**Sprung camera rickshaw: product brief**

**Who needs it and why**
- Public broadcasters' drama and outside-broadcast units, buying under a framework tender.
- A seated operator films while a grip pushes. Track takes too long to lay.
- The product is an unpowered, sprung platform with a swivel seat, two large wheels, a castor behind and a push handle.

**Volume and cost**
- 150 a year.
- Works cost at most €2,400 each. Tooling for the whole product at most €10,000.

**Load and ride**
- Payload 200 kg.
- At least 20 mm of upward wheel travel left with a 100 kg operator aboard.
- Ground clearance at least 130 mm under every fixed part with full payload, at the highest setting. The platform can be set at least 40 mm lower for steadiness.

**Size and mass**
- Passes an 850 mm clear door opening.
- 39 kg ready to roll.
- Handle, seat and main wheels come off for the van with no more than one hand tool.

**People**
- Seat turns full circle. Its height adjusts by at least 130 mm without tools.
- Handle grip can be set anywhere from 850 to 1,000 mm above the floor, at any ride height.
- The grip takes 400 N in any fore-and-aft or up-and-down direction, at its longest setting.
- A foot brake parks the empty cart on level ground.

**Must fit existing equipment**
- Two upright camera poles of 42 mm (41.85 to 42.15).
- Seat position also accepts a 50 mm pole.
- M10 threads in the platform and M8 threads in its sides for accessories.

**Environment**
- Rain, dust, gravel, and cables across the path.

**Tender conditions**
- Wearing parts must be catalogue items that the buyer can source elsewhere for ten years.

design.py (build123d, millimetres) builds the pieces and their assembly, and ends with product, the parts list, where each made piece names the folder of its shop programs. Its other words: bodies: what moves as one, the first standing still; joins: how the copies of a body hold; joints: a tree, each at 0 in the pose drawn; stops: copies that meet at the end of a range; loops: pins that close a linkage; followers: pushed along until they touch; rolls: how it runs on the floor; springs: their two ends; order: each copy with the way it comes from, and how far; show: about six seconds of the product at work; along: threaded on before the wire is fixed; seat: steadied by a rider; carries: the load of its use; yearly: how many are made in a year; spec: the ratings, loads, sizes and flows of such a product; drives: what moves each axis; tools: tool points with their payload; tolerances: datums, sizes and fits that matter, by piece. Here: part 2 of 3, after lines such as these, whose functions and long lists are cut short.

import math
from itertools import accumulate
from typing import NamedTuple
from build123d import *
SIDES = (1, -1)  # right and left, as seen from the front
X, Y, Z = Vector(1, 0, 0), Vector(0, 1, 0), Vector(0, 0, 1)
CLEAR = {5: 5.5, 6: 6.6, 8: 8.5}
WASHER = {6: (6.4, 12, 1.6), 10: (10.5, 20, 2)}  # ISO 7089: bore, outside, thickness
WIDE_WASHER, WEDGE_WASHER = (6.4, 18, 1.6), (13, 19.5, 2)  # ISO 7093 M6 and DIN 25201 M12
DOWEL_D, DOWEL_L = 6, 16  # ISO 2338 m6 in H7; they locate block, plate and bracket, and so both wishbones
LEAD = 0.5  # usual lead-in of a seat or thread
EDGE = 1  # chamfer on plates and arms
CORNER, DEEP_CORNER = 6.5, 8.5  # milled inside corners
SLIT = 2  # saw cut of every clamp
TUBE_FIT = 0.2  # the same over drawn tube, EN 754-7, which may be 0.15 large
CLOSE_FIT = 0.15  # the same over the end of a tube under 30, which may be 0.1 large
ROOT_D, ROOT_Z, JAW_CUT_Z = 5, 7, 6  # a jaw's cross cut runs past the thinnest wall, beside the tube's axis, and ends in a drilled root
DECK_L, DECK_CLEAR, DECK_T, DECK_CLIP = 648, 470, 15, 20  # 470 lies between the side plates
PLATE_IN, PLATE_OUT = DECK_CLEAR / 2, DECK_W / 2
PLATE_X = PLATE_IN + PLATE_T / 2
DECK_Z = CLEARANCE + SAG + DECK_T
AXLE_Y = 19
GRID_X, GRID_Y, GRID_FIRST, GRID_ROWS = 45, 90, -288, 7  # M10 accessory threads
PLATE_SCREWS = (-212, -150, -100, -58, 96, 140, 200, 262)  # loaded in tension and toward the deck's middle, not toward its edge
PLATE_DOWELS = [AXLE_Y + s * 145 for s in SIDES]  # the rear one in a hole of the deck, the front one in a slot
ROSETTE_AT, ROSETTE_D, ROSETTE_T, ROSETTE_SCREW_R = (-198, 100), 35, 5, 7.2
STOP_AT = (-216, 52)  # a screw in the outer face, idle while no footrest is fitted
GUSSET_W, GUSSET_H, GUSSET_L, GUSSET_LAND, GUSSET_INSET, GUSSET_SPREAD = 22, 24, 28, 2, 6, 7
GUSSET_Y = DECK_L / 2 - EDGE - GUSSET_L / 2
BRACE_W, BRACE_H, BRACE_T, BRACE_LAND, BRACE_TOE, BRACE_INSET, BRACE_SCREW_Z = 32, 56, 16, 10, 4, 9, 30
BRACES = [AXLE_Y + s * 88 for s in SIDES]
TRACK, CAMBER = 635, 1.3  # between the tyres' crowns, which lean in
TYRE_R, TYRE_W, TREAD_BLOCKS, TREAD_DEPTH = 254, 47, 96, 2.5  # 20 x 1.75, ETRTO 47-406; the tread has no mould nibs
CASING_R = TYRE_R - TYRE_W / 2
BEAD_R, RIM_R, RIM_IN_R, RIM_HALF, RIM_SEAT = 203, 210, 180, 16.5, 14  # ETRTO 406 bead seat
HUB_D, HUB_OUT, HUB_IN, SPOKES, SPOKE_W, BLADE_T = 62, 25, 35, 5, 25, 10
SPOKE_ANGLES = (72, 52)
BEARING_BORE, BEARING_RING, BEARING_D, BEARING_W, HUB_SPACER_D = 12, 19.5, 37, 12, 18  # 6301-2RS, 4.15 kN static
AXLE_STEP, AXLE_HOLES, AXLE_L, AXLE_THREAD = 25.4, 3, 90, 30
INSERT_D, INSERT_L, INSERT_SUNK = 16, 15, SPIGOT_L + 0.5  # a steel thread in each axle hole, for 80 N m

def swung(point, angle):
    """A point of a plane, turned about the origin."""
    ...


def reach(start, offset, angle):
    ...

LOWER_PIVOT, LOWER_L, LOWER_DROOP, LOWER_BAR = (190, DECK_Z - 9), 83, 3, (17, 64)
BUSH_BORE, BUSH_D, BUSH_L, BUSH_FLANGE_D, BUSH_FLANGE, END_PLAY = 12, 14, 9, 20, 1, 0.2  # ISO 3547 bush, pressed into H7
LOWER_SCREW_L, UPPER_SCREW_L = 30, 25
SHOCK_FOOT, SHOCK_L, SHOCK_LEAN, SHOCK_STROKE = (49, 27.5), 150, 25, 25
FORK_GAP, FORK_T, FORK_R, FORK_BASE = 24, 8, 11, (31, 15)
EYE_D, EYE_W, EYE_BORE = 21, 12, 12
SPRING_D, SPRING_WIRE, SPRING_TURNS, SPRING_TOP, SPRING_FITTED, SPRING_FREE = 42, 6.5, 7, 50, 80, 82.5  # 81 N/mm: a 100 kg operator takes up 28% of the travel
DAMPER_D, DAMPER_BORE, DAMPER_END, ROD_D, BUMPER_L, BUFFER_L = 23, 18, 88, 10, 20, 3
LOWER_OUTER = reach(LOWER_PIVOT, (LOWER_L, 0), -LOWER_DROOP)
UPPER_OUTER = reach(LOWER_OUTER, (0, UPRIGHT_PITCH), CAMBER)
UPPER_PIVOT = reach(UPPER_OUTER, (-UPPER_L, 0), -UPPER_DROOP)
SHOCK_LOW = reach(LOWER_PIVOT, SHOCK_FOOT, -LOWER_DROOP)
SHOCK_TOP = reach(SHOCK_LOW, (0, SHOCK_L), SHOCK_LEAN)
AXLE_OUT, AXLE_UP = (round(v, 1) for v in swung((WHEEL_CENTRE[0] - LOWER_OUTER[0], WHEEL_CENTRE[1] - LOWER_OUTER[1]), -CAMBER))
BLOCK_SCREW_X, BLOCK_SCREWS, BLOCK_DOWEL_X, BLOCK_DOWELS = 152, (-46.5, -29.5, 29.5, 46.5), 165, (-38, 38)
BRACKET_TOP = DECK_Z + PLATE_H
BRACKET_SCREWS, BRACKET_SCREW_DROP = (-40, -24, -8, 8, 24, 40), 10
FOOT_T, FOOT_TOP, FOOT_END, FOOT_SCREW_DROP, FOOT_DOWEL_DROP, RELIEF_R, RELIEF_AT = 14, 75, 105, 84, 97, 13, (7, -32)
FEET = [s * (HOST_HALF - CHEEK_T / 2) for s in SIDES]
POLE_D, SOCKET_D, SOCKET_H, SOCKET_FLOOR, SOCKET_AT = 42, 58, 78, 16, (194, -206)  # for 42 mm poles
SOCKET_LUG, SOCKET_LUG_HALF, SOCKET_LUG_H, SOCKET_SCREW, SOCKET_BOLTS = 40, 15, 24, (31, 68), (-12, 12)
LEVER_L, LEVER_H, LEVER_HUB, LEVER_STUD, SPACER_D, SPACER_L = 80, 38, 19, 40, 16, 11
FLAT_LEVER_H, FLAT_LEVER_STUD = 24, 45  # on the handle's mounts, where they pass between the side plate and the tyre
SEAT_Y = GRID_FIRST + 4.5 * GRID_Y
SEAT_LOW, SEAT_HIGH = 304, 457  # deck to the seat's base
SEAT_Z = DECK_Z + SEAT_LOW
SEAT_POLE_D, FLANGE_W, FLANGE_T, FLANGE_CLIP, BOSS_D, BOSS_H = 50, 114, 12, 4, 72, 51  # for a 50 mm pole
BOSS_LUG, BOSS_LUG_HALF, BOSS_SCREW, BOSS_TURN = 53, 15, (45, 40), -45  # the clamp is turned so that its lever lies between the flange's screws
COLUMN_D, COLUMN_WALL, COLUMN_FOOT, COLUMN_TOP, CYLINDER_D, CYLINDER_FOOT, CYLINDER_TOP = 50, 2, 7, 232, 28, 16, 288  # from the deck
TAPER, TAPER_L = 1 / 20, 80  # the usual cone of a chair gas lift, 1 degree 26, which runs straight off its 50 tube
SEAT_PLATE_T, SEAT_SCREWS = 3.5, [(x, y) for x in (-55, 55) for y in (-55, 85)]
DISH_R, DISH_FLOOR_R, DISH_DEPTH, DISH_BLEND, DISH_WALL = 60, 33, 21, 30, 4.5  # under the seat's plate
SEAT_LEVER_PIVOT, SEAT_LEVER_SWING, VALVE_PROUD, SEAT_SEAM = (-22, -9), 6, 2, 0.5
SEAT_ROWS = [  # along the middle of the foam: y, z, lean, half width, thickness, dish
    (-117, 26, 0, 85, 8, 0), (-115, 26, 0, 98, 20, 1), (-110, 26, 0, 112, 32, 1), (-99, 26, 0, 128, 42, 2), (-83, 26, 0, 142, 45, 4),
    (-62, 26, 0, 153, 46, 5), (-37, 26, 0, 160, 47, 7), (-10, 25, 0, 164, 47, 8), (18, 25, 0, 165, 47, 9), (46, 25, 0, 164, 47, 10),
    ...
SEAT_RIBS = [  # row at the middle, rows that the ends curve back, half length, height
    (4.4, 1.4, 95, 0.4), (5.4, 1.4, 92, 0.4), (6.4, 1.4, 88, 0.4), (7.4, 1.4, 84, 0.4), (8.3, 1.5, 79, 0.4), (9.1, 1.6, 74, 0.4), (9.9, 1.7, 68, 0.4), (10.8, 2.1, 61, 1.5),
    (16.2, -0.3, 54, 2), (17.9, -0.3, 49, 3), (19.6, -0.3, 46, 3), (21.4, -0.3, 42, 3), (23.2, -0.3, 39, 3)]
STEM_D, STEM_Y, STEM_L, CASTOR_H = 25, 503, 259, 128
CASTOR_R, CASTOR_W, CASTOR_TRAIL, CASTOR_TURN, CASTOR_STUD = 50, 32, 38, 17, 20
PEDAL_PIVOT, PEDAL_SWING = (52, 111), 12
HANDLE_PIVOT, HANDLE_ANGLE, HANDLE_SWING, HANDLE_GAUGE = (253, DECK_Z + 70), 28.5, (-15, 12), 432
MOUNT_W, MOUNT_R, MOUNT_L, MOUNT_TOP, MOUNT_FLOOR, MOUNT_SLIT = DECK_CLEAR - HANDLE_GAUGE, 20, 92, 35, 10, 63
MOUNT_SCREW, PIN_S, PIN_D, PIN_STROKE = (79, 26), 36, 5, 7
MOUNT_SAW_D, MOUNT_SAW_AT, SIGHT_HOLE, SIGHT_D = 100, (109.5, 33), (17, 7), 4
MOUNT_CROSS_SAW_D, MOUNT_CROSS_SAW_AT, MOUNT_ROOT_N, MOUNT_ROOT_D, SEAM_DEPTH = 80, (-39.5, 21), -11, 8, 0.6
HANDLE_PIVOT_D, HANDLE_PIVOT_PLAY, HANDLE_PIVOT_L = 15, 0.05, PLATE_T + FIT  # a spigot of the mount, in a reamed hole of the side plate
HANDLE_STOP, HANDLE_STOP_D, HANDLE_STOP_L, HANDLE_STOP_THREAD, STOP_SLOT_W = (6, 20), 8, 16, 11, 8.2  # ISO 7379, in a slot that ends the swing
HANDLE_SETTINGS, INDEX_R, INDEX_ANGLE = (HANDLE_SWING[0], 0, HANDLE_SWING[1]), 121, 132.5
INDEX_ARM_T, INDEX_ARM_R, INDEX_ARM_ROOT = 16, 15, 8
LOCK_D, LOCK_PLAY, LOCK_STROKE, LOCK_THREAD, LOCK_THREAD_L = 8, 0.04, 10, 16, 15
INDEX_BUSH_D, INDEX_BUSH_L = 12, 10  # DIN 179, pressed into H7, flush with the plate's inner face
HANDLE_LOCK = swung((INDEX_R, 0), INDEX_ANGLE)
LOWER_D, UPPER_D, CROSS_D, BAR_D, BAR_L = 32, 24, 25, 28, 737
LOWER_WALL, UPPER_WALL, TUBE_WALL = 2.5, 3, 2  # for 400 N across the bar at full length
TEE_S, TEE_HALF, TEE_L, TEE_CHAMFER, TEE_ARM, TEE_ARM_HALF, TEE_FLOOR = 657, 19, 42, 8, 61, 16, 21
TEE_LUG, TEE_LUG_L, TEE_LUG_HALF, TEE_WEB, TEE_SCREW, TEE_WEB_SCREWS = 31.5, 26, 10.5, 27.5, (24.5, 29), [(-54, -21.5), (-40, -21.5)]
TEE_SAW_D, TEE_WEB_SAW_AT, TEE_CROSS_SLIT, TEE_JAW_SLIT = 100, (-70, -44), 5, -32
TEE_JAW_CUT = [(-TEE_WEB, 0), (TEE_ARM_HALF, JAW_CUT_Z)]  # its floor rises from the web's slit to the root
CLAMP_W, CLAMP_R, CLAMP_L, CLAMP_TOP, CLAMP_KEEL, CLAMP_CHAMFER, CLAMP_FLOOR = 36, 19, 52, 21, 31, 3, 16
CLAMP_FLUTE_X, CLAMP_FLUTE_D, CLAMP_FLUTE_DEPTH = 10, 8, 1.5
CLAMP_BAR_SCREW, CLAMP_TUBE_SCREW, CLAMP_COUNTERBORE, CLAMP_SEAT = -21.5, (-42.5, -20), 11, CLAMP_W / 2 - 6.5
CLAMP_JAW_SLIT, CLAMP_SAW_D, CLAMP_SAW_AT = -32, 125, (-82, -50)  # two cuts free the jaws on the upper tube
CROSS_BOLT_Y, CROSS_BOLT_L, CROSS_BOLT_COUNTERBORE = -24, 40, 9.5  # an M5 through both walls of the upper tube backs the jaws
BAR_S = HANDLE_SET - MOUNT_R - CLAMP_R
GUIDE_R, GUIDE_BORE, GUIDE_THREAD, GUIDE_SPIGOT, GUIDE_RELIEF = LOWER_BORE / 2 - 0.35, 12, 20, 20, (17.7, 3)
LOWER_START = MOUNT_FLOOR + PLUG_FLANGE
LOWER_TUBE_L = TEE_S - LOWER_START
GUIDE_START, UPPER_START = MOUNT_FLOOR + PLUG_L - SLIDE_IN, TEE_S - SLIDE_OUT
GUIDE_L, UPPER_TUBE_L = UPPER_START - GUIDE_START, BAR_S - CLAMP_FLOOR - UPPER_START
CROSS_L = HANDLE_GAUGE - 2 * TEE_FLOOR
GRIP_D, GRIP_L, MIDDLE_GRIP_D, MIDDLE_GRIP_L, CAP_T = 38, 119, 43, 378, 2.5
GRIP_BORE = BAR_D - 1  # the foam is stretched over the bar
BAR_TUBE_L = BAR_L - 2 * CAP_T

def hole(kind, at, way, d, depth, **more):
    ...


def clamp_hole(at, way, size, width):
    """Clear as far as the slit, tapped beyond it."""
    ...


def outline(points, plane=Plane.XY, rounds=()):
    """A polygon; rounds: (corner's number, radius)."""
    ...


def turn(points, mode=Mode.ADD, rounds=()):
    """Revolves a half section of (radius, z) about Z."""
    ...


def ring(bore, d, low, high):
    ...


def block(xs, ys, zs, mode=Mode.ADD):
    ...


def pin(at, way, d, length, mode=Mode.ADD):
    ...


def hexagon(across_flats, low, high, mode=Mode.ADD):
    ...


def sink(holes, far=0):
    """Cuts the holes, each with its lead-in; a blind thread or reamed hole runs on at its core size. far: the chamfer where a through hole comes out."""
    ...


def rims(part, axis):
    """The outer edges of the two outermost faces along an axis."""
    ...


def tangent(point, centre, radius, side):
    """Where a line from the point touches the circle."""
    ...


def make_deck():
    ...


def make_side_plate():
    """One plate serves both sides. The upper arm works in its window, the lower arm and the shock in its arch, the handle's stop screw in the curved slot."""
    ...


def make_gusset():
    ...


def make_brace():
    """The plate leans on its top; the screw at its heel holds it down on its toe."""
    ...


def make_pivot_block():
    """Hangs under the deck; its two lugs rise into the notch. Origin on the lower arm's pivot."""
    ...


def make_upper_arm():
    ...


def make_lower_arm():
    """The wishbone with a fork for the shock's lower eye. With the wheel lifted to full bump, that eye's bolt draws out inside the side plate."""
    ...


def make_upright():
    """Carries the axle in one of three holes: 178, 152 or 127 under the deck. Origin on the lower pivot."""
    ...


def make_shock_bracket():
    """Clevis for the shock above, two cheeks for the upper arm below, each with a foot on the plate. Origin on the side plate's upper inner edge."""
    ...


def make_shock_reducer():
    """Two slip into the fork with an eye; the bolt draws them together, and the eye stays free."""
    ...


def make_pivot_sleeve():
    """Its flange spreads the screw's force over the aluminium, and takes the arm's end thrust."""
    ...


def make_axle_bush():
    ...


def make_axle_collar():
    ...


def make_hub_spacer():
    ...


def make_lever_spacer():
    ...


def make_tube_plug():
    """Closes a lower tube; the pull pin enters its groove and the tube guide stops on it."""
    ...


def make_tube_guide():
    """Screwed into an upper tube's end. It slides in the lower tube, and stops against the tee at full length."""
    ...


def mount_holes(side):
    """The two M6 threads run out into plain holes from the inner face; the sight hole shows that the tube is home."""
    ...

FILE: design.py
def end_mount(side):
    """Tilts on its spigot and is set by the lock pin on its arm. It takes a lower tube: the pull pin catches it, the collar's jaw clamps it."""
    flank, root = INDEX_ANGLE + math.degrees(math.acos((MOUNT_R - INDEX_ARM_R) / INDEX_R)), (INDEX_ARM_ROOT, MOUNT_TOP)
    arm = [(0, 0), (MOUNT_SLIT, 0), (MOUNT_SLIT, MOUNT_TOP), root, tangent(root, HANDLE_LOCK, INDEX_ARM_R, 1), reach(HANDLE_LOCK, (INDEX_ARM_R, 0), flank), swung((MOUNT_R, 0), flank)]
    outer = Plane.YZ.offset(side * MOUNT_W / 2)
    with BuildPart() as part:
        with BuildSketch(Plane.YZ):
            Polygon((0, -MOUNT_R), (MOUNT_L, -MOUNT_R), (MOUNT_L, MOUNT_TOP), (-2, MOUNT_TOP), (-10, MOUNT_TOP - 6), (-MOUNT_R, 8), (-MOUNT_R, 0), align=None)
            Circle(MOUNT_R)
        extrude(amount=MOUNT_W / 2, both=True)
        with BuildSketch(outer):
            add(outline(arm, rounds=[(3, DEEP_CORNER)]))
            with Locations(HANDLE_LOCK):
                Circle(INDEX_ARM_R)
        extrude(amount=-side * INDEX_ARM_T)
        chamfer(rims(part, Axis.X), EDGE)
        pin(outer.origin, X * side, HANDLE_PIVOT_D - HANDLE_PIVOT_PLAY, HANDLE_PIVOT_L)
        chamfer(part.faces().sort_by(Axis(outer.origin, X * side))[-1].edges(), LEAD)
        with BuildSketch(Plane.XZ.offset(-MOUNT_SLIT)):
            with Locations((side * MOUNT_CROSS_SAW_AT[0], MOUNT_CROSS_SAW_AT[1] + MOUNT_TOP / 2)):
                SlotCenterToCenter(MOUNT_TOP, MOUNT_CROSS_SAW_D, rotation=90)
        extrude(amount=SLIT / 2, both=True, mode=Mode.SUBTRACT)
        pin((-SLIT / 2, *MOUNT_SAW_AT), X, MOUNT_SAW_D, SLIT, Mode.SUBTRACT)
        pin((-MOUNT_W, MOUNT_SLIT, MOUNT_TOP + SLIT / 2 - SEAM_DEPTH), X, SLIT, 2 * MOUNT_W, Mode.SUBTRACT)
        sink(mount_holes(side))
    return part.part


def make_right_mount():
    return end_mount(1)


def make_left_mount():
    with BuildPart() as part:
        add(mirror(end_mount(1), Plane.YZ, mode=Mode.PRIVATE))
    return part.part


def tee_holes(side):
    return [hole("bore", (0, -TEE_L, 0), Y, LOWER_D + TUBE_FIT, TEE_L, through=False), hole("bore", (0, TEE_L, 0), -Y, UPPER_D + TUBE_FIT, TEE_L),
            hole("bore", (-side * TEE_ARM, 0, 0), X * side, CROSS_D + CLOSE_FIT, TEE_ARM - TEE_FLOOR, through=False),
            hole("drill", (side * TEE_JAW_SLIT, TEE_ARM_HALF, ROOT_Z), -Y, ROOT_D, 10, lead=0),
            *(clamp_hole((side * TEE_SCREW[0], s * TEE_SCREW[1], TEE_LUG_HALF), -Z, 6, 2 * TEE_LUG_HALF) for s in SIDES),
            *(clamp_hole((side * x, y, -TEE_LUG_HALF), Z, 5, 2 * TEE_LUG_HALF) for x, y in TEE_WEB_SCREWS)]


def tee_clamp():
    """Three slit clamps in one: for the lower tube, the sliding upper tube and the cross tube, whose lower jaw a cross cut frees."""
    h, end, arm, notch = TEE_HALF, TEE_L, TEE_ARM_HALF, TEE_L - TEE_LUG_L
    body = [(h, -end), (h, end), (-h, end), (-h, arm), (-TEE_ARM, arm), (-TEE_ARM, -arm), (-h, -arm), (-h, -end)]
    lugs = [(TEE_LUG, -end), (TEE_LUG, -notch), (h, -notch), (h, notch), (TEE_LUG, notch), (TEE_LUG, end), *body[2:5], (-TEE_ARM, -TEE_WEB), (-h, -TEE_WEB), (-h, -end)]
    with BuildPart() as part:
        extrude(outline(body, rounds=[(3, CORNER), (6, CORNER)]), h, both=True)
        chamfer([e for e in rims(part, Axis.Z) if abs(e.center().Y) < end - 0.1 and e.center().X > 0.1 - TEE_ARM], TEE_CHAMFER)
        extrude(outline(lugs, rounds=[(n, CORNER) for n in (2, 3, 7, 10)] + [(n, 5) for n in (0, 1, 4, 5, 9)]), TEE_LUG_HALF, both=True)
        block((0, TEE_LUG), (-end, end), (-SLIT / 2, SLIT / 2), Mode.SUBTRACT)
        block((0, TEE_LUG), (TEE_CROSS_SLIT - SLIT / 2, TEE_CROSS_SLIT + SLIT / 2), (-h, h), Mode.SUBTRACT)
        extrude(outline([(-TEE_WEB, -h), (arm, -h), *TEE_JAW_CUT[::-1]], Plane.YZ.offset(TEE_JAW_SLIT)), SLIT / 2, both=True, mode=Mode.SUBTRACT)
        pin((*TEE_WEB_SAW_AT, -SLIT / 2), Z, TEE_SAW_D, SLIT, Mode.SUBTRACT)
        sink(tee_holes(1))
    return part.part


def make_right_tee():
    return tee_clamp()


def make_left_tee():
    with BuildPart() as part:
        add(mirror(tee_clamp(), Plane.YZ, mode=Mode.PRIVATE))
    return part.part


CROSS_BOLT_SEAT = CLAMP_TOP - CROSS_BOLT_L


def bar_clamp_holes():
    return [hole("bore", (CLAMP_W / 2, 0, 0), -X, BAR_D + TUBE_FIT, CLAMP_W), hole("bore", (0, -CLAMP_L, 0), Y, UPPER_D + CLOSE_FIT, CLAMP_L - CLAMP_FLOOR, through=False),
            hole("tap", (0, CLAMP_R, CLAMP_BAR_SCREW), -Y, 6, CLAMP_R + 12.5, through=False, step=(CLEAR[6], CLAMP_R)),
            hole("tap", (CLAMP_SEAT, *CLAMP_TUBE_SCREW), -X, 6, CLAMP_SEAT + CLAMP_W / 2, step=(CLEAR[6], CLAMP_SEAT), lead=0),
            hole("drill", (CLAMP_W / 2, CLAMP_JAW_SLIT, ROOT_Z), -X, ROOT_D, CLAMP_W, lead=0),
            hole("flat", (0, CROSS_BOLT_Y, -CLAMP_KEEL), Z, CROSS_BOLT_COUNTERBORE, CLAMP_KEEL + CROSS_BOLT_SEAT, through=False, lead=0.3),
            hole("drill", (0, CROSS_BOLT_Y, CROSS_BOLT_SEAT), Z, CLEAR[5], 9, lead=0), hole("tap", (0, CROSS_BOLT_Y, CLAMP_TOP), -Z, 5, 11, lead=0.3)]


def make_bar_clamp():
    """Joins an upper tube to the top bar: two jaws grip the tube, and a bolt behind them passes through it. Origin on the bar's axis."""
    points = [(-CLAMP_L, -CLAMP_KEEL), (CLAMP_R, -CLAMP_KEEL), (CLAMP_R, CLAMP_TOP), (-CLAMP_L, CLAMP_TOP)]
    with BuildPart() as part:
        extrude(outline(points, Plane.YZ, [(0, 13), (2, 6), (3, 6)]), CLAMP_W / 2, both=True)
        chamfer(rims(part, Axis.X), CLAMP_CHAMFER)
        for s in SIDES:
            pin((s * CLAMP_FLUTE_X, -CLAMP_L, CLAMP_TOP + CLAMP_FLUTE_D / 2 - CLAMP_FLUTE_DEPTH), Y, CLAMP_FLUTE_D, CLAMP_L + CLAMP_R, Mode.SUBTRACT)
        for y, top in ((0, 0), (CLAMP_JAW_SLIT, JAW_CUT_Z)):
            block((-CLAMP_W, CLAMP_W), (y - SLIT / 2, y + SLIT / 2), (-CLAMP_KEEL, top), Mode.SUBTRACT)
        pin((-SLIT / 2, *CLAMP_SAW_AT), X, CLAMP_SAW_D, SLIT, Mode.SUBTRACT)
        pin((CLAMP_SEAT, *CLAMP_TUBE_SCREW), X, CLAMP_COUNTERBORE, CLAMP_W, Mode.SUBTRACT)
        sink(bar_clamp_holes())
    return part.part


def tube(d, wall, length, holes=()):
    with BuildPart() as part:
        turn(ring(d - 2 * wall, d, 0, length))
        if holes:
            sink(holes)
    return part.part


PIN_HOLE = hole("drill", (0, -LOWER_D / 2, PIN_S - LOWER_START), Y, PIN_D + 1, LOWER_D, lead=0)  # through both walls: the handle locks either way up
BOLT_HOLE = hole("drill", (0, -UPPER_D / 2, BAR_S + CROSS_BOLT_Y - UPPER_START), Y, CLEAR[5], UPPER_D, lead=0)
TUBE_THREAD = hole("tap", (0, 0, 0), Z, GUIDE_THREAD, GUIDE_SPIGOT + 2.5, through=False, lead=0)


def make_lower_tube():
    return tube(LOWER_D, LOWER_WALL, LOWER_TUBE_L, [PIN_HOLE])


def make_upper_tube():
    return tube(UPPER_D, UPPER_WALL, UPPER_TUBE_L, [TUBE_THREAD, BOLT_HOLE])


def make_cross_tube():
    return tube(CROSS_D, TUBE_WALL, CROSS_L)


def make_top_bar():
    return tube(BAR_D, TUBE_WALL, BAR_TUBE_L)


# ---- Bought: fasteners, bushes, bearings

def revolved(points, rounds=()):
    with BuildPart() as part:
        turn(points, rounds=rounds)
    return part.part


def make_cap_screw(d, length):
    head, key = {5: (8.5, 4), 6: (10, 5), 8: (13, 6), 10: (16, 8)}[d]
    with BuildPart() as part:
        turn([(0, -length), (d / 2 - 0.6, -length), (d / 2, 0.6 - length), (d / 2, 0), (head / 2, 0), (head / 2, 0.9 * d), (head / 2 - 0.1 * d, d), (0, d)])
        hexagon(key, 0.45 * d, d, Mode.SUBTRACT)
    return part.part


def make_button_screw(d, length):
    head, key = {4: (7.6, 2.5), 6: (10.5, 4)}[d]
    r, top = head / 2, 0.55 * d
    with BuildPart() as part:
        turn([(0, -length), (0.4 * d, -length), (d / 2, 0.1 * d - length), (d / 2, 0), (r, 0), (r, 0.15 * top), (0.9 * r, 0.4 * top), (0.44 * r, top), (0, top)])
        hexagon(key, 0.2 * d, top, Mode.SUBTRACT)
    return part.part


def make_rosette_screw():
    with BuildPart() as part:
        turn([(0, -10), (1.2, -10), (1.5, -9.7), (1.5, -1.86), (3.36, 0), (0, 0)])
        hexagon(2, -1.3, 0, Mode.SUBTRACT)
    return part.part


def make_shoulder_screw():
    r, shoulder, tip = HANDLE_STOP_D / 2 - 0.02, -HANDLE_STOP_L, -HANDLE_STOP_L - HANDLE_STOP_THREAD
    with BuildPart() as part:
        turn([(0, tip), (2.4, tip), (3, tip + 0.6), (3, shoulder), (r - 0.2, shoulder), (r, shoulder + 0.2), (r, 0), (6.5, 0), (6.5, 4.8), (5.8, 5.5), (0, 5.5)])
        hexagon(4, 2.2, 5.5, Mode.SUBTRACT)
    return part.part


def make_hexagon_bolt(d, length, threaded):
    flats, head = {8: (13, 5.3), 12: (19, 7.5)}[d]
    r, corner = d / 2, flats / math.sqrt(3)
    shank = [(r, threaded - length), (r - 0.01, threaded - length), (r - 0.01, 0)] if threaded < length else [(r, 0)]
    with BuildPart() as part:
        hexagon(flats, 0, head)
        turn([(0, 0), (corner + 0.1, 0), (corner + 0.1, head - 1), (flats / 2 - 0.2, head), (0, head)], Mode.INTERSECT)
        turn([(0, -length), (r - 0.6, -length), (r, 0.6 - length), *shank, (0, 0)])
    return part.part


def make_dowel():
    r = DOWEL_D / 2 + 0.006
    return revolved([(0, 0), (r - 0.6, 0), (r, 0.6), (r, DOWEL_L - 0.6), (r - 0.6, DOWEL_L), (0, DOWEL_L)])


def make_axle_insert():
    r = INSERT_D / 2
    return revolved([(6.5, 0), (r, 0), (r, INSERT_L - 0.8), (r - 0.8, INSERT_L), (6, INSERT_L), (6, 0.5)])  # without its four locking keys


def make_washer(bore, outside, thickness):
    return revolved(ring(bore, outside, 0, thickness))


def make_lock_nut():
    with BuildPart() as part:
        hexagon(13, 0, 6.8)
        turn([(0, 6.8), (6.1, 6.8), (5.2, 9.2), (0, 9.2)])
        pin((0, 0, 0), Z, 8, 9.2, Mode.SUBTRACT)
    return part.part


def make_pivot_bush():
    r, outside, end = BUSH_BORE / 2 + 0.01, BUSH_D / 2 + 0.02, BUSH_L - BUSH_FLANGE
    return revolved([(r, -BUSH_FLANGE), (BUSH_FLANGE_D / 2, -BUSH_FLANGE), (BUSH_FLANGE_D / 2, 0), (outside, 0), (outside, end - 0.6), (outside - 0.3, end), (r, end)])


BALL_D, BALL_R = 8, (BEARING_BORE + BEARING_D) / 4


def make_bearing_inner_ring():
    with BuildPart() as part:
        turn(ring(BEARING_BORE, BEARING_RING, 0, BEARING_W))
        with Locations((0, 0, BEARING_W / 2)):
            Torus(BALL_R, BALL_D / 2 + 0.05, mode=Mode.SUBTRACT)
    return part.part


def make_bearing_outer_ring():
    with BuildPart() as part:
        turn(ring(BEARING_RING + 0.1, BEARING_D, 0, BEARING_W))
        with Locations((0, 0, BEARING_W / 2)):
            Torus(BALL_R, BALL_D / 2)  # balls and seals are drawn as one with it
    return part.part


def make_rosette():
    """Toothed seat of 60 teeth for a footrest."""
    with BuildPart() as part:
        turn([(3, 0), (ROSETTE_D / 2, 0), (ROSETTE_D / 2, ROSETTE_T), (11.5, ROSETTE_T), (11, 3), (3, 3)])
        with BuildPart(mode=Mode.PRIVATE) as groove:
            extrude(outline([(0, ROSETTE_T - 0.6), (0.55, ROSETTE_T + 0.1), (-0.55, ROSETTE_T + 0.1)], Plane.YZ.offset(10)), 9, dir=X)
        with PolarLocations(0, 60):
            add(groove.part, mode=Mode.SUBTRACT)
        sink([hole("drill", (0, s * ROSETTE_SCREW_R, 3), -Z, 3.4, 3, lead=1.66) for s in SIDES])
    return part.part


def make_lever_stud(stud, top):
    with BuildPart() as part:
        turn([(0, -stud), (3.4, -stud), (4, 0.6 - stud), (4, 0), (8.5, 0), (8.5, 5), (4.5, 5), (4.5, top - 4), (5.5, top - 4), (5.5, top), (0, top)])
        hexagon(3, top - 2, top, Mode.SUBTRACT)
    return part.part


def lever_handle(top, sections):
    """A hub and an arm through sections of (x, z, width, height)."""
    r = LEVER_HUB / 2
    with BuildPart() as part:
        for x, z, width, height in sections:
            with BuildSketch(Plane.YZ.offset(x)):
                with Locations((0, z)):
                    RectangleRounded(width, height, min(3, 0.45 * height))
        loft(ruled=True)
        turn([(0, 5), (r, 5), (r, top), (0, top)], rounds=[(2, 2)])
        turn([(0, 0), (4.5, 0), (4.5, top - 4), (5.5, top - 4), (5.5, top + 5), (0, top + 5)], Mode.SUBTRACT)
    return part.part


def make_lever_handle():
    return lever_handle(LEVER_H, [(0, LEVER_H - 9, 14, 14), (LEVER_L, LEVER_H + 10, 9.5, 7)])


def make_flat_lever_handle():
    """Its arm tapers to a small knob that faces the side plate."""
    top = FLAT_LEVER_H
    return lever_handle(top, [(0, top - 7, 14, 13), (LEVER_L - 11, top - 6.5, 10, 6), (LEVER_L - 6, top - 7.5, 10, 8), (LEVER_L, top - 7, 8, 6)])


PIN_THREAD, PIN_BODY, PIN_OUT = 18, 13, 7  # housing below and above the mount's face; nose beyond the housing


def make_pin_housing():
    with BuildPart() as part:
        hexagon(14, 0, PIN_BODY - 3)
        turn([(0, -PIN_THREAD), (4.4, -PIN_THREAD), (5, 0.6 - PIN_THREAD), (5, 0), (6, 0), (6, PIN_BODY), (0, PIN_BODY)])
        turn([(0, -PIN_THREAD), (2.55, -PIN_THREAD), (2.55, -15), (3.7, -15), (3.7, 9), (2.05, 9), (2.05, PIN_BODY), (0, PIN_BODY)], Mode.SUBTRACT)
    return part.part


def make_pin_plunger():
    tip, r = -PIN_THREAD - PIN_OUT, PIN_D / 2
    return revolved([(0, tip), (r - 0.6, tip), (r, tip + 0.6), (r, -15), (3.6, -15), (3.6, -12), (2.3, -12), (2.3, 9 - PIN_STROKE), (2, 9 - PIN_STROKE), (2, PIN_BODY + 6), (0, PIN_BODY + 6)])


def make_pin_knob():
    return revolved([(2, PIN_BODY), (5.5, PIN_BODY), (5.5, PIN_BODY + 2), (8.5, PIN_BODY + 4), (8.5, PIN_BODY + 10), (0, PIN_BODY + 10), (0, PIN_BODY + 6), (2, PIN_BODY + 6)], [(4, 3)])


def coil(d, wire, turns, length):
    """A compression spring with closed and ground ends, from z = 0 up."""
    r, closed, steps = (d - wire) / 2, wire * 1.04, 12
    pitch = (length - 2 * closed) / (turns - 2)
    rise = lambda t: closed * (min(t, 1) + max(t - turns + 1, 0)) + pitch * min(max(t - 1, 0), turns - 2)
    with BuildPart() as part:
        with BuildLine() as path:
            Spline([(*swung((r, 0), 360 * k / steps), rise(k / steps)) for k in range(turns * steps + 1)])
        with BuildSketch(path.line ^ 0):
            Circle(wire / 2)
        sweep(path=path.line, binormal=None, is_frenet=True)
        block((-d, d), (-d, d), (0, length), Mode.INTERSECT)
    return part.part


def make_pin_spring():
    return coil(6.8, 0.8, 9, 21)


# ---- Bought: the handle's lock, an index plunger with a rest position, from the arm's face

LOCK_COLLAR, LOCK_ROOM, LOCK_BODY, LOCK_KNOB, LOCK_STEM = 2, 22, 34, 46, 6  # heights of the pin's collar, the spring's room, the housing and the knob; the stem's diameter
LOCK_NOTCH = 4


def make_lock_housing():
    r, low, guide, stem = LOCK_THREAD / 2, -LOCK_THREAD_L, LOCK_D / 2 + 0.005, LOCK_STEM / 2 + 0.02
    with BuildPart() as part:
        hexagon(19, 0, 6)
        turn([(0, low), (r - 0.8, low), (r, low + 0.8), (r, 0), (7.5, 0), (7.5, LOCK_BODY), (0, LOCK_BODY)])
        turn([(0, low), (guide, low), (guide, 0), (5.6, 0), (5.6, LOCK_ROOM), (stem, LOCK_ROOM), (stem, LOCK_BODY), (0, LOCK_BODY)], Mode.SUBTRACT)
        block((-r, r), (-LOCK_NOTCH / 2, LOCK_NOTCH / 2), (LOCK_BODY - LOCK_STROKE, LOCK_BODY), Mode.SUBTRACT)
    return part.part


def make_lock_pin():
    tip, r, stop, stem, top = -LOCK_THREAD_L - LOCK_STROKE, (LOCK_D - LOCK_PLAY) / 2 + 0.005, LOCK_ROOM - LOCK_STROKE, LOCK_STEM / 2, LOCK_KNOB - 4
    return revolved([(0, tip), (r - 0.6, tip), (r, tip + 1), (r, 0), (5.5, 0), (5.5, LOCK_COLLAR), (3.7, LOCK_COLLAR), (3.7, stop), (stem, stop), (stem, top), (0, top)])


def make_lock_knob():
    """Its nose lies in the housing's notch. Drawn out and turned a quarter, it rests on the housing, and the pin stays out."""
    low, nose = LOCK_BODY + 0.2, LOCK_NOTCH / 2 - 0.2
    with BuildPart() as part:
        turn([(0, low), (9, low), (15.5, low + 5), (15.5, LOCK_KNOB), (0, LOCK_KNOB)], rounds=[(3, 4)])
        block((-7, 7), (-nose, nose), (LOCK_BODY - LOCK_STROKE + 0.3, low))
        pin((0, 0, 0), Z, LOCK_STEM, LOCK_KNOB - 4, Mode.SUBTRACT)
    return part.part


def make_lock_spring():
    return coil(10, 1, 7, LOCK_ROOM - LOCK_COLLAR)


def make_index_bush():
    r, bore = INDEX_BUSH_D / 2 + 0.012, LOCK_D / 2 + 0.005
    return revolved([(bore + 0.5, 0), (r, 0), (r, INDEX_BUSH_L - 1), (r - 0.3, INDEX_BUSH_L), (bore, INDEX_BUSH_L), (bore, 0.5)])


# ---- Bought: coil-over shock, from its upper eye down -Z

GUIDE_TOP, GUIDE_END, SEAL_AT, SPRING_SEAT = DAMPER_END - 10, DAMPER_END + 5, DAMPER_END - 6, SPRING_TOP + SPRING_FITTED


def shock_eye(z, toward):
    with BuildPart() as part:
        with BuildSketch(Plane.XZ):
            with Locations((0, z)):
                Circle(EYE_D / 2)
                with Locations((0, toward * 9)):
                    Rectangle(EYE_D - 5, 18)
                Circle(EYE_BORE / 2 + 0.01, mode=Mode.SUBTRACT)
        extrude(amount=EYE_W / 2, both=True)
    return part.part

def make_shock_body():
    r = DAMPER_D / 2
    with BuildPart() as part:
        turn([(0, -16), (r - 1, -16), (r, -19), (r, -DAMPER_END), (DAMPER_BORE / 2, -DAMPER_END), (DAMPER_BORE / 2, -26), (0, -26)])
        add(shock_eye(0, -1))
    return part.part


def make_preload_ring():
    with BuildPart() as part:
        turn([(DAMPER_D / 2, 11 - SPRING_TOP), (16, 11 - SPRING_TOP), (18, 9 - SPRING_TOP), (18, 2 - SPRING_TOP), (19.5, 2 - SPRING_TOP), (19.5, -SPRING_TOP),
              (13.7, -SPRING_TOP), (13.7, -3 - SPRING_TOP), (DAMPER_D / 2, -3 - SPRING_TOP)])
        with Locations((0, 0, 7.5 - SPRING_TOP)), PolarLocations(18.5, 10):
            Cylinder(2.5, 9, mode=Mode.SUBTRACT)
    return part.part


def make_rod_guide():
    with BuildPart() as part:
        hexagon(22, -GUIDE_END, -DAMPER_END)
        turn(ring(0, DAMPER_BORE, -DAMPER_END, -GUIDE_TOP))
        turn(ring(0, ROD_D + 0.06, -GUIDE_END, -GUIDE_TOP), Mode.SUBTRACT)
        turn(ring(0, ROD_D + 3.3, -SEAL_AT - 1.4, 1.4 - SEAL_AT), Mode.SUBTRACT)
    return part.part


def make_rod_seal():
    with BuildPart() as part:
        Torus(ROD_D / 2 + 1, 1)
    return part.part


def make_shock_rod():
    """Piston with two damping ports, rod, spring seat and lower eye."""
    r, piston, low = ROD_D / 2, DAMPER_BORE / 2 - 0.04, BUFFER_L - GUIDE_TOP
    with BuildPart() as part:
        turn([(0, low + 8), (piston, low + 8), (piston, low), (r, low), (r, -SPRING_SEAT), (12, -SPRING_SEAT), (12, 2 - SPRING_SEAT), (13.7, 2 - SPRING_SEAT),
              (13.7, -SPRING_SEAT), (SPRING_D / 2, -SPRING_SEAT), (SPRING_D / 2, -2 - SPRING_SEAT), (11, -4 - SPRING_SEAT), (0, -4 - SPRING_SEAT)])
        add(shock_eye(-SHOCK_L, 1))
        for s in SIDES:
            pin((s * 7.5, 0, low), Z, 1.2, 8, Mode.SUBTRACT)
    return part.part


def make_rebound_buffer():
    return revolved(ring(ROD_D, 13.5, -GUIDE_TOP, BUFFER_L - GUIDE_TOP))


def make_shock_bumper():
    top = BUMPER_L - SPRING_SEAT
    return revolved([(ROD_D / 2, -SPRING_SEAT), (11, -SPRING_SEAT), (11, top - 7), (9, top), (ROD_D / 2, top)], [(2, 6)])


def make_shock_spring():
    return coil(SPRING_D, SPRING_WIRE, SPRING_TURNS, SPRING_FITTED)


# ---- Bought: mag wheel, about Z

TYRE_SECTORS, PEG_SPREAD, BEAD_GRIP = 24, 14, 0.2  # the beads sit tight on the rim's seats


def hub_end(length):
    """Half of the hub: the bore that keeps the spacer on the axis, a relief, and the shoulder and seat of a bearing's outer ring."""
    seat, shoulder, bore = length - BEARING_W, BEARING_D / 2 - 3, BEARING_D / 2 - 0.04
    return [(HUB_SPACER_D / 2 + 0.3, seat - 2), (shoulder, seat - 2), (shoulder, seat), (bore, seat), (bore, length), (HUB_D / 2 - 1, length), (HUB_D / 2, length - 1)]


def make_wheel():
    rim = [(RIM_IN_R, 2.5), (RIM_IN_R + 4, 6), (RIM_IN_R + 8, 14.5), (RIM_R - 6, RIM_HALF), (RIM_R, RIM_HALF), (RIM_R, RIM_SEAT), (BEAD_R, RIM_SEAT)]
    with BuildPart() as part:
        with BuildSketch() as web:
            Circle(RIM_IN_R - 2)
            with PolarLocations(RIM_IN_R / 2, SPOKES):
                Rectangle(RIM_IN_R, SPOKE_W, mode=Mode.SUBTRACT)
            Circle(HUB_D / 2 + 6, mode=Mode.SUBTRACT)
            fillet([v for v in web.vertices() if math.hypot(v.X, v.Y) > RIM_IN_R - 3], 16)
        windows = web.sketch
        turn(ring(HUB_D - 4, 2 * RIM_IN_R + 4, -2.5, 2.5))
        extrude(windows, 3, both=True, mode=Mode.SUBTRACT)
        for outer, inner in ((rim, rim), (hub_end(HUB_OUT), hub_end(HUB_IN))):
            turn(outer + [(r, -z) for r, z in inner[::-1]])
        with BuildPart(mode=Mode.PRIVATE) as blade:
            for r, depth in ((HUB_D / 2 - 4, 2 * HUB_OUT - 8), (RIM_IN_R + 10, 27)):
                with BuildSketch(Plane.YZ.offset(r)):
                    RectangleRounded(BLADE_T, depth, 2)
            loft()
        with PolarLocations(0, SPOKES):
            add(blade.part)
        with Locations([Rot(0, 0, 180 / SPOKES + s * PEG_SPREAD) for s in SIDES]), PolarLocations(RIM_IN_R - 3.5, SPOKES):  # pegs for reflectors
            Cylinder(3.5, 19, rotation=(0, 90, 0))
        pin((*swung((RIM_IN_R - 6, 0), 180), 0), -X, 8.4, 40, Mode.SUBTRACT)
    return part.part


def casing(inset, bead):
    """The tyre's section, so far inside its skin, down to the radius bead."""
    r, foot = TYRE_W / 2 - inset, RIM_SEAT - inset
    with BuildSketch() as sketch:
        with Locations((CASING_R, 0)):
            Circle(r)
        Rectangle(2 * (RIM_R + 0.1), 2 * TYRE_W, mode=Mode.SUBTRACT)
        with Locations(((bead + CASING_R) / 2, 0)):
            Rectangle(CASING_R - bead, 2 * foot)
    return sketch.sketch


def make_tyre():
    """A twin centre rib between two rows of zigzag grooves, and two fine rings on each wall, in equal sectors."""
    zigzag = [(4.5, 0), (9.5, 0), (9.5, 5.5), (16, 5.5), (16, 0.5), (24, 0.5), (24, 5.5), (18.5, 5.5), (18.5, 9), (7, 9), (7, 3.5), (4.5, 3.5)]
    step, blocks = 360 / TREAD_BLOCKS, TREAD_BLOCKS // TYRE_SECTORS
    with BuildPart() as groove:
        extrude(outline([(y - 2.5, z) for z, y in zigzag], Plane.YZ.offset(CASING_R + 7)), TYRE_W, dir=X)
        Torus(CASING_R, TYRE_W / 2 - TREAD_DEPTH, rotation=(0, 0, 180), mode=Mode.SUBTRACT)
    with BuildPart() as sector:
        with BuildSketch(Plane.XZ) as section:
            add(casing(0, BEAD_R - BEAD_GRIP))
            add(casing(4.5, BEAD_R - BEAD_GRIP), mode=Mode.SUBTRACT)
            with Locations([reach((CASING_R, 0), (TYRE_W / 2, 0), s * angle) for s in SIDES for angle in (82, 125)]):
                Circle(0.5)
            with Locations([(TYRE_R, z) for z in (-3, 0, 3)]):
                Rectangle(3, 1, mode=Mode.SUBTRACT)
        revolve(section.sketch, Axis.Z, step * blocks)
        ends = sector.faces().filter_by(GeomType.PLANE).filter_by(Axis.Z, reverse=True)
        add([Rot(0, 0, step * (k + 0.5)) * Rot(flip, 0, 0) * groove.part for k in range(blocks) for flip in (0, 180)], mode=Mode.SUBTRACT)
    skin = [face for face in sector.faces() if all((face.center() - end.center()).length > 0.01 for end in ends)]
    return Solid(Shell([Rot(0, 0, step * blocks * k) * face for k in range(TYRE_SECTORS) for face in skin]))


def make_inner_tube():
    with BuildPart() as part:
        revolve(Plane.XZ * casing(4.55, BEAD_R + 0.05), Axis.Z)
        pin((12 - RIM_IN_R, 0, 0), -X, 8, BEAD_R - RIM_IN_R + 13)
        revolve(Plane.XZ * casing(5.55, BEAD_R + 1.05), Axis.Z, mode=Mode.SUBTRACT)
        pin((12 - RIM_IN_R, 0, 0), -X, 3, CASING_R - RIM_IN_R + 5, Mode.SUBTRACT)
    return part.part


def make_valve_cap():
    return revolved([(4, 0), (4.8, 0), (4.8, 8), (3.5, 11), (0, 11), (0, 7), (4, 7)])


# ---- Bought: gas lift, from the deck up

LIFT_STROKE = SEAT_HIGH - SEAT_LOW
LIFT_GLAND, THRUST_TOP = CYLINDER_FOOT + 12, COLUMN_FOOT + COLUMN_WALL + 4
PISTON_Z = LIFT_GLAND + LIFT_STROKE


def make_lift_column():
    r, cone, wall = COLUMN_D / 2, COLUMN_FOOT + TAPER_L, COLUMN_WALL
    foot = r - TAPER * TAPER_L / 2 + 0.025
    return revolved([(4.1, COLUMN_FOOT), (foot - 1, COLUMN_FOOT), (foot + TAPER / 2, COLUMN_FOOT + 1), (r, cone - 1), (r, COLUMN_TOP - 2), (r - wall, COLUMN_TOP - 2),
                     (r - wall, cone), (foot - wall, COLUMN_FOOT + wall), (4.1, COLUMN_FOOT + wall)])


def make_lift_sleeve():
    r, bore, low = COLUMN_D / 2, CYLINDER_D / 2 + 0.05, COLUMN_TOP - 90
    return revolved([(bore, low), (r - COLUMN_WALL, low), (r - COLUMN_WALL, COLUMN_TOP - 2), (r, COLUMN_TOP - 2), (r - 1.5, COLUMN_TOP), (bore, COLUMN_TOP)])


def make_lift_rod():
    low = COLUMN_FOOT - 3.5
    return revolved([(0, low), (4, low), (4, THRUST_TOP), (5, THRUST_TOP), (5, PISTON_Z), (10.95, PISTON_Z), (10.95, PISTON_Z + 8), (0, PISTON_Z + 8)])


def make_lift_cylinder():
    r = CYLINDER_D / 2
    return revolved([(5.05, CYLINDER_FOOT), (r - 1, CYLINDER_FOOT), (r, CYLINDER_FOOT + 1), (r, CYLINDER_TOP - 1), (r - 1, CYLINDER_TOP), (3.05, CYLINDER_TOP), (3.05, CYLINDER_TOP - 10),
                     (5, CYLINDER_TOP - 10), (5, CYLINDER_TOP - 15), (1.5, CYLINDER_TOP - 15), (1.5, CYLINDER_TOP - 25), (11, CYLINDER_TOP - 25), (11, LIFT_GLAND), (5.05, LIFT_GLAND)])


def make_lift_valve():
    top = CYLINDER_TOP + VALVE_PROUD + 1
    return revolved([(0, CYLINDER_TOP - 12.5), (4.5, CYLINDER_TOP - 12.5), (4.5, CYLINDER_TOP - 10), (3, CYLINDER_TOP - 10), (3, top), (0, top)], [(4, 2.5)])


# ---- Bought: seat and its plate, from the seat's base

def make_seat_plate():
    """A plate on a round pressed dish, which holds the hub for the lift and has a slot for the lever."""
    top, t = CYLINDER_TOP - SEAT_LOW, SEAT_PLATE_T
    x, z = SEAT_LEVER_PIVOT
    with BuildPart() as part:
        with BuildSketch():
            with Locations((0, 15)):
                RectangleRounded(140, 170, 15)
            with Locations(SEAT_SCREWS):
                Circle(CLEAR[6] / 2, mode=Mode.SUBTRACT)
        extrude(amount=-t)
        for inset, mode in ((0, Mode.ADD), (DISH_WALL, Mode.SUBTRACT)):
            floor = inset - DISH_DEPTH
            turn([(0, floor), (DISH_FLOOR_R - 0.3 * inset, floor), (DISH_R - 1.8 * inset, -t), (0, -t)], mode, [(1, DISH_BLEND - inset)])
        block((-DISH_R, x - 8), (-4.2, 4.2), (-DISH_DEPTH, -t), Mode.SUBTRACT)
        turn([(0, -52), (15.5, -52), (17, -50), (17, top), (0, top)])
        turn(ring(0, CYLINDER_D - 0.04, -52, top), Mode.SUBTRACT)
        turn(ring(CYLINDER_D - 6, 34, top, top + 1.5))
        for s in SIDES:
            block((x - 4.5, x + 4), (s * 4.2, s * 7), (z - 5, -t))
        pin((x, -7, z), Y, 4, 14)
    return part.part


LEVER_DROP, LEVER_BEND, PADDLE_START, PADDLE_L = 22, -38, 86, 72


def make_seat_lever():
    """Origin on its pin. Lifting the paddle presses the valve."""
    way = Vector(-math.cos(math.radians(LEVER_DROP)), 0, -math.sin(math.radians(LEVER_DROP)))
    bend = Vector(LEVER_BEND - SEAT_LEVER_PIVOT[0], 0, 0)
    with BuildPart() as part:
        with BuildLine() as path:
            FilletPolyline((5 - SEAT_LEVER_PIVOT[0], 0, 0), bend, bend + way * (PADDLE_START + 10), radius=20)
        with BuildSketch(path.line ^ 0):
            Circle(4)
        sweep(path=path.line)
        for along, wide, thick in ((0, 6.5, 6), (0.3, 8, 6.5), (0.6, 14, 8), (0.82, 17, 8.5), (0.95, 12, 6), (1, 4, 2)):
            with BuildSketch(Plane(bend + way * (PADDLE_START + PADDLE_L * along), x_dir=Y, z_dir=way)):
                Ellipse(wide, thick)
        loft()
        pin((0, -5, 0), Y, 4.1, 10, Mode.SUBTRACT)
    return part.part


def seat_point(row, x, lift):
    """A point of a section: x across, lift off the foam's middle."""
    y, z, lean, half, _, dish = row
    dy, dz = swung((0, lift + dish * (x / half) ** 2), lean)
    return Vector(x, y + dy, z + dz)


def seat_section(row):
    """Top and underside, and between them at each edge the ridge that the mould's parting line leaves."""
    half, r = row[3], row[4] / 2
    quarter = [(f * (half - r), r) for f in (0.26, 0.5, 0.71, 0.87)] + [reach((half - r, 0), (r, 0), a) for a in (88, 58, 29)] + [(half, SEAT_SEAM)]
    steps = [26, 24, 21, 17, 14, 11, 10, 10]
    top, spacing = [*((-x, n) for x, n in quarter[::-1]), (0, r), *quarter], [0, *accumulate(steps[::-1] + steps)]
    skins = [Edge.make_spline([seat_point(row, s * x, s * n) for x, n in top], parameters=spacing) for s in SIDES]
    seams = [Wire.make_polygon([seat_point(row, s * x, s * n) for x, n in (top[-1], (half + SEAT_SEAM, 0), (half, -SEAT_SEAM))], close=False) for s in SIDES]
    return Face(Wire([skins[0], *seams[0].edges(), skins[1], *seams[1].edges()]))


def seat_rib(foam, middle, bow, half, height):
    """A round bead that lies in the foam's top and dives into it at both ends."""
    def station(t, drop):
        k, f = divmod(middle + bow * t * t, 1)
        row = [a + (b - a) * f for a, b in zip(SEAT_ROWS[int(k)], SEAT_ROWS[int(k) + 1])]
        inside, near = (seat_point(row, t * (half + 3), lift) for lift in (0, row[4] / 2))
        out = (near - inside).normalized()
        top = min((point for point, _ in foam.find_intersection_points(Axis(inside, out))), key=lambda point: (point - near).length)
        return Wire.make_circle(radius - drop, Plane(top + out * (height - radius), x_dir=-out, z_dir=out.cross(X).cross(out)))

    radius, half_way = 4 if height > 1 else 10, [(0.3, 0), (0.6, 0), (0.87, 0), (0.96, 1), (1, 3.5)]
    return Solid.make_loft([station(t, drop) for t, drop in [*((-t, drop) for t, drop in half_way[::-1]), (0, 0), *half_way]])


def make_seat():
    """Self-skinned foam: a dished pan with fine ridges, and a low ribbed back."""
    with BuildPart() as part:
        foam = loft([seat_section(row) for row in SEAT_ROWS])
        with BuildSketch():
            with Locations((0, 15)):
                RectangleRounded(146, 176, 18)
        pad = extrude(amount=14, mode=Mode.PRIVATE)
        add([pad, *(seat_rib(foam, *rib) for rib in SEAT_RIBS)])
        sink([hole("drill", p, Z, 6, 14, lead=0) for p in SEAT_SCREWS])
    return part.part


# ---- Bought: braked castor, on the floor under its swivel; the wheel trails toward +Y

def make_castor_head():
    top = CASTOR_H + CASTOR_STUD
    with BuildPart() as part:
        turn([(0, 103), (18, 103), (20, 107.9), (7, 107.9), (7, 112.1), (31, 112.1), (31, 116), (24, 121), (6, 121), (6, top - 0.8), (5.2, top), (0, top)])
        hexagon(22, 121, CASTOR_H)
    return part.part


def make_castor_fork():
    gap, (y, z) = CASTOR_W / 2 + 3, PEDAL_PIVOT
    leg = [(-22, 112), (-22, 102), (CASTOR_TRAIL - 11, CASTOR_R - 12), (CASTOR_TRAIL + 12, CASTOR_R - 12), (y + 7, z - 6), (y + 7, z + 6), (y - 8, z + 6), (y - 14, 112)]
    with BuildPart() as part:
        extrude(outline(leg, Plane.YZ, [(2, 10), (3, 10), (5, 5)]), gap + 3, both=True)
        block((-gap, gap), (-30, 80), (0, 108), Mode.SUBTRACT)
        block((-gap, gap), (33, 80), (100, 120), Mode.SUBTRACT)
        turn(ring(0, 62, 108, 112))
        turn(ring(0, 41, 102, 108), Mode.SUBTRACT)
        turn(ring(0, 14.1, 100, 113), Mode.SUBTRACT)
        pin((-gap - 3, y, z), X, 6, 2 * gap + 6)
        pin((-gap - 3, CASTOR_TRAIL, CASTOR_R), X, 12, 2 * gap + 6)
        for s in SIDES:
            pin((s * (gap + 3), CASTOR_TRAIL, CASTOR_R), X * s, 15, 5)
    return part.part


def make_castor_wheel():
    half = [(6.03, CASTOR_W / 2 + 2.8), (13, CASTOR_W / 2 + 2.8), (15, 6), (35, 6), (37, CASTOR_W / 2), (CASTOR_R, CASTOR_W / 2)]
    return revolved(half + [(r, -z) for r, z in half[::-1]], [(5, 7), (6, 7)])


def make_castor_pedal():
    """Origin on its pin. Trodden down, its shoe bears on the tread."""
    axle = CASTOR_TRAIL - PEDAL_PIVOT[0], CASTOR_R - PEDAL_PIVOT[1]
    shoe = swung(reach(axle, (CASTOR_R + 4, 0), 52), PEDAL_SWING)
    with BuildPart() as part:
        with BuildSketch(Plane.XY.offset(2)):
            add(outline([(-18.8, 0), (18.8, 0), (18.8, 22), (23, 28), (23, 76), (-23, 76), (-23, 28), (-18.8, 22)], rounds=[(4, 7), (5, 7)]))
            with Locations((0, 51)):
                RectangleRounded(19, 26, 3, mode=Mode.SUBTRACT)
        extrude(amount=3)
        pin((-18.8, 0, 0), X, 10.4, 37.6)
        block((-12, 12), (shoe[0] - 1.5, shoe[0] + 1.5), (shoe[1], 2))
        pin((-12, *shoe), X, 8, 24)
        pin((-19, 0, 0), X, 6.1, 38, Mode.SUBTRACT)
    return part.part


def make_grip(d, length):
    return revolved(ring(GRIP_BORE, d, 0, length), [(1, 3), (2, 3)])


def make_bar_cap():
    """Its three barbs are drawn as they lie, bent over in the tube."""
    r = BAR_D / 2 - TUBE_WALL + 0.03
    barbs = [point for z in (-13, -9, -5) for point in ((r - 0.8, z), (r, z + 2), (r, z + 3), (r - 0.8, z + 3))]
    return revolved([(r - 2.5, -14), (r - 1.2, -14), *barbs, (r - 0.8, 0), (BAR_D / 2 + 1, 0), (BAR_D / 2 + 1, CAP_T), (0, CAP_T), (0, 0), (r - 2.5, 0)], [(len(barbs) + 4, 1.5)])


# ---- Places

def at(point, way, spin=0):
    """Puts a piece's Z along a way."""
    return Plane(point, x_dir=Y if abs(way.X) else X, z_dir=way).location * Rot(0, 0, spin)


def link(side, point, droop=0):
    """A frame of the suspension: X outward, Y along the pivots."""
    return Pos(0, AXLE_Y, 0) * Rot(0, 0, 90 - 90 * side) * Pos(point[0], 0, point[1]) * Rot(0, droop, 0)


def across(side, point, y):
    return Vector(side * point[0], AXLE_Y + y, point[1])


def axle(side, out):
    return link(side, LOWER_OUTER, -CAMBER) * at((AXLE_OUT + out, 0, AXLE_UP), X)


HANDLE = Pos(0, *HANDLE_PIVOT) * Rot(HANDLE_ANGLE, 0, 0)
DECK, SEAT, CASTOR = Pos(0, 0, DECK_Z), Pos(0, SEAT_Y, SEAT_Z), Pos(0, STEM_Y, 0) * Rot(0, 0, CASTOR_TURN)
LIFT, UNDER = Pos(0, SEAT_Y, DECK_Z), DECK_Z - DECK_T
PIVOTS = (LOWER_PIVOT, LOWER_OUTER, UPPER_PIVOT, UPPER_OUTER)


def rail(side, s, n=0, out=0):
    return HANDLE * Pos(side * (HANDLE_GAUGE / 2 + out), s, n)


def lock(side, height=0):
    return rail(side, *HANDLE_LOCK, MOUNT_W / 2 - INDEX_ARM_T - height) * at((0, 0, 0), X * -side)


if __name__ == "__main__":
    plate, gusset, brace, pivot_block, bracket, rosette = make_side_plate(), make_gusset(), make_brace(), make_pivot_block(), make_shock_bracket(), make_rosette()
    lower_arm, upper_arm, upright, bush, sleeve = make_lower_arm(), make_upper_arm(), make_upright(), make_pivot_bush(), make_pivot_sleeve()
    dowel, insert, pivot_bolt = make_dowel(), make_axle_insert(), make_hexagon_bolt(8, LOWER_SCREW_L, LOWER_SCREW_L)
    shock_body, preload_ring, rod_guide, rod_seal, buffer = make_shock_body(), make_preload_ring(), make_rod_guide(), make_rod_seal(), make_rebound_buffer()
    shock_rod, bumper, spring, reducer, lock_nut = make_shock_rod(), make_shock_bumper(), make_shock_spring(), make_shock_reducer(), make_lock_nut()
    wheel, tyre, inner_tube, valve_cap = make_wheel(), make_tyre(), make_inner_tube(), make_valve_cap()
    inner_ring, outer_ring = make_bearing_inner_ring(), make_bearing_outer_ring()
    axle_bush, axle_collar, hub_spacer, axle_bolt = make_axle_bush(), make_axle_collar(), make_hub_spacer(), make_hexagon_bolt(12, AXLE_L, AXLE_THREAD)
    lever_stud, lever, lever_spacer, rosette_screw = make_lever_stud(LEVER_STUD, LEVER_H), make_lever_handle(), make_lever_spacer(), make_rosette_screw()
    flat_stud, flat_lever = make_lever_stud(FLAT_LEVER_STUD, FLAT_LEVER_H), make_flat_lever_handle()
    housing, plunger, knob, pin_spring = make_pin_housing(), make_pin_plunger(), make_pin_knob(), make_pin_spring()
    lock_housing, lock_pin, lock_knob, lock_spring, index_bush = make_lock_housing(), make_lock_pin(), make_lock_knob(), make_lock_spring(), make_index_bush()
    lower_tube, upper_tube, plug, guide, bar_clamp = make_lower_tube(), make_upper_tube(), make_tube_plug(), make_tube_guide(), make_bar_clamp()
    grip, bar_cap, button_screw, handle_stop = make_grip(GRIP_D, GRIP_L), make_bar_cap(), make_button_screw(6, 16), make_shoulder_screw()
    screw = {size: make_cap_screw(*size) for size in ((5, 20), (5, 25), (5, CROSS_BOLT_L), (6, 10), (6, 16), (6, 20), (6, 25), (6, 30), (8, 25), (8, 30), (8, 50), (10, 25))}
    washer, wide_washer, wedge_washer = {d: make_washer(*size) for d, size in WASHER.items()}, make_washer(*WIDE_WASHER), make_washer(*WEDGE_WASHER)

    shocks = [link(s, SHOCK_TOP, -SHOCK_LEAN) for s in SIDES]
    wheels = [axle(s, 0) * Rot(0, 0, angle) for s, angle in zip(SIDES, SPOKE_ANGLES)]
    bearings = [axle(s, out) for s in SIDES for out in (-HUB_IN, HUB_OUT - BEARING_W)]
    eyes = [(s, eye) for s in SIDES for eye in (SHOCK_LOW, SHOCK_TOP)]
    pivots = [(s, point, end) for s in SIDES for point in PIVOTS for end in (-1, 1)]
    rosettes = [at((s * PLATE_IN, ROSETTE_AT[0], DECK_Z + ROSETTE_AT[1]), X * -s) for s in SIDES]
    stops = [at((s * PLATE_OUT, STOP_AT[0], DECK_Z + STOP_AT[1]), X * s) for s in SIDES]
    block_screws = [Pos(s * BLOCK_SCREW_X, AXLE_Y + y, DECK_Z) for s in SIDES for y in BLOCK_SCREWS]
    adapter_screws = [Pos(x * GRID_X, SEAT_Y + y * GRID_Y / 2, DECK_Z + FLANGE_T) for x in SIDES for y in SIDES]
    handle_pivots = [rail(s, 0, 0, MOUNT_W / 2 + HANDLE_PIVOT_L) * at((0, 0, 0), X * s) for s in SIDES]
    handle_locks = [lock(s) for s in SIDES]
    levers = [*(at((s * (SOCKET_AT[0] + SOCKET_SCREW[0]), SOCKET_AT[1] - SOCKET_LUG_HALF, DECK_Z + SOCKET_SCREW[1]), -Y, spin) for s, spin in zip(SIDES, (227, 207))),
              LIFT * Rot(0, 0, BOSS_TURN) * at((-BOSS_LUG_HALF, *BOSS_SCREW), -X, -10),
              *(rail(s, *MOUNT_SCREW, MOUNT_W / 2) * at((0, 0, 0), X * s, spin) for s, spin in zip(SIDES, (65, 110)))]
    pins = [rail(s, PIN_S, MOUNT_TOP) for s in SIDES]
    up_tube = Rot(-90, 0, 0)
    fork_half, over = FORK_GAP / 2 + FORK_T, {d: Pos(0, 0, size[2]) for d, size in WASHER.items()}

    assembly = Compound(children=[
        DECK * make_deck(),  # Deck-1
        *[Pos(s * PLATE_X, 0, DECK_Z) * plate for s in SIDES],  # Side plate
        *[at((s * PLATE_X, y, UNDER), -Z) * screw[6, 30] for s in SIDES for y in PLATE_SCREWS],  # Plate screw
        *[Pos(s * PLATE_X, y, DECK_Z - DOWEL_L / 2) * dowel for s in SIDES for y in PLATE_DOWELS],  # Plate dowel
        *[Pos(s * PLATE_IN, y, DECK_Z) * Rot(0, 0, 90 - 90 * s) * brace for s in SIDES for y in BRACES],  # Brace
        *[at((s * (PLATE_IN - BRACE_INSET), y, UNDER), -Z) * screw[8, 30] for s in SIDES for y in BRACES],  # Brace foot screw
        *[at((s * PLATE_OUT, y, DECK_Z + BRACE_SCREW_Z), X * s) * screw[6, 25] for s in SIDES for y in BRACES],  # Brace side screw
        *[Pos(s * PLATE_IN, GUSSET_Y, DECK_Z) * Rot(0, 0, 90 - 90 * s) * gusset for s in SIDES],  # Gusset
        *[at((s * (PLATE_IN - GUSSET_INSET), GUSSET_Y - s * GUSSET_SPREAD, UNDER), -Z) * screw[5, 25] for s in SIDES],  # Gusset foot screw
        *[at((s * PLATE_OUT, GUSSET_Y + s * GUSSET_SPREAD, DECK_Z + GUSSET_INSET + 1), X * s) * screw[5, 20] for s in SIDES],  # Gusset side screw
        *[place * rosette for place in rosettes],  # Rosette
        *[place * Pos(0, s * ROSETTE_SCREW_R, 3) * rosette_screw for place in rosettes for s in SIDES],  # Rosette screw
        *[place * washer[6] for place in stops],  # Stop washer
        *[place * over[6] * screw[6, 10] for place in stops],  # Stop screw
        *[link(s, LOWER_PIVOT) * pivot_block for s in SIDES],  # Pivot block
        *[place * washer[6] for place in block_screws],  # Block washer
        *[place * over[6] * screw[6, 30] for place in block_screws],  # Block screw
        *[Pos(s * BLOCK_DOWEL_X, AXLE_Y + y, UNDER - DOWEL_L / 2) * dowel for s in SIDES for y in BLOCK_DOWELS],  # Block dowel
        *[link(s, (PLATE_IN, BRACKET_TOP)) * bracket for s in SIDES],  # Shock bracket
        *[at(across(s, (PLATE_OUT, BRACKET_TOP - BRACKET_SCREW_DROP), y), X * s) * screw[6, 25] for s in SIDES for y in BRACKET_SCREWS],  # Bracket screw
        *[at(across(s, (PLATE_IN - FOOT_T, BRACKET_TOP - FOOT_SCREW_DROP), y), X * -s) * screw[6, 25] for s in SIDES for y in FEET],  # Bracket foot screw
        *[at(across(s, (PLATE_IN - DOWEL_L / 2, BRACKET_TOP - FOOT_DOWEL_DROP), y), X * s) * dowel for s in SIDES for y in FEET],  # Bracket dowel
        *[link(s, LOWER_PIVOT, LOWER_DROOP) * lower_arm for s in SIDES],  # Lower arm
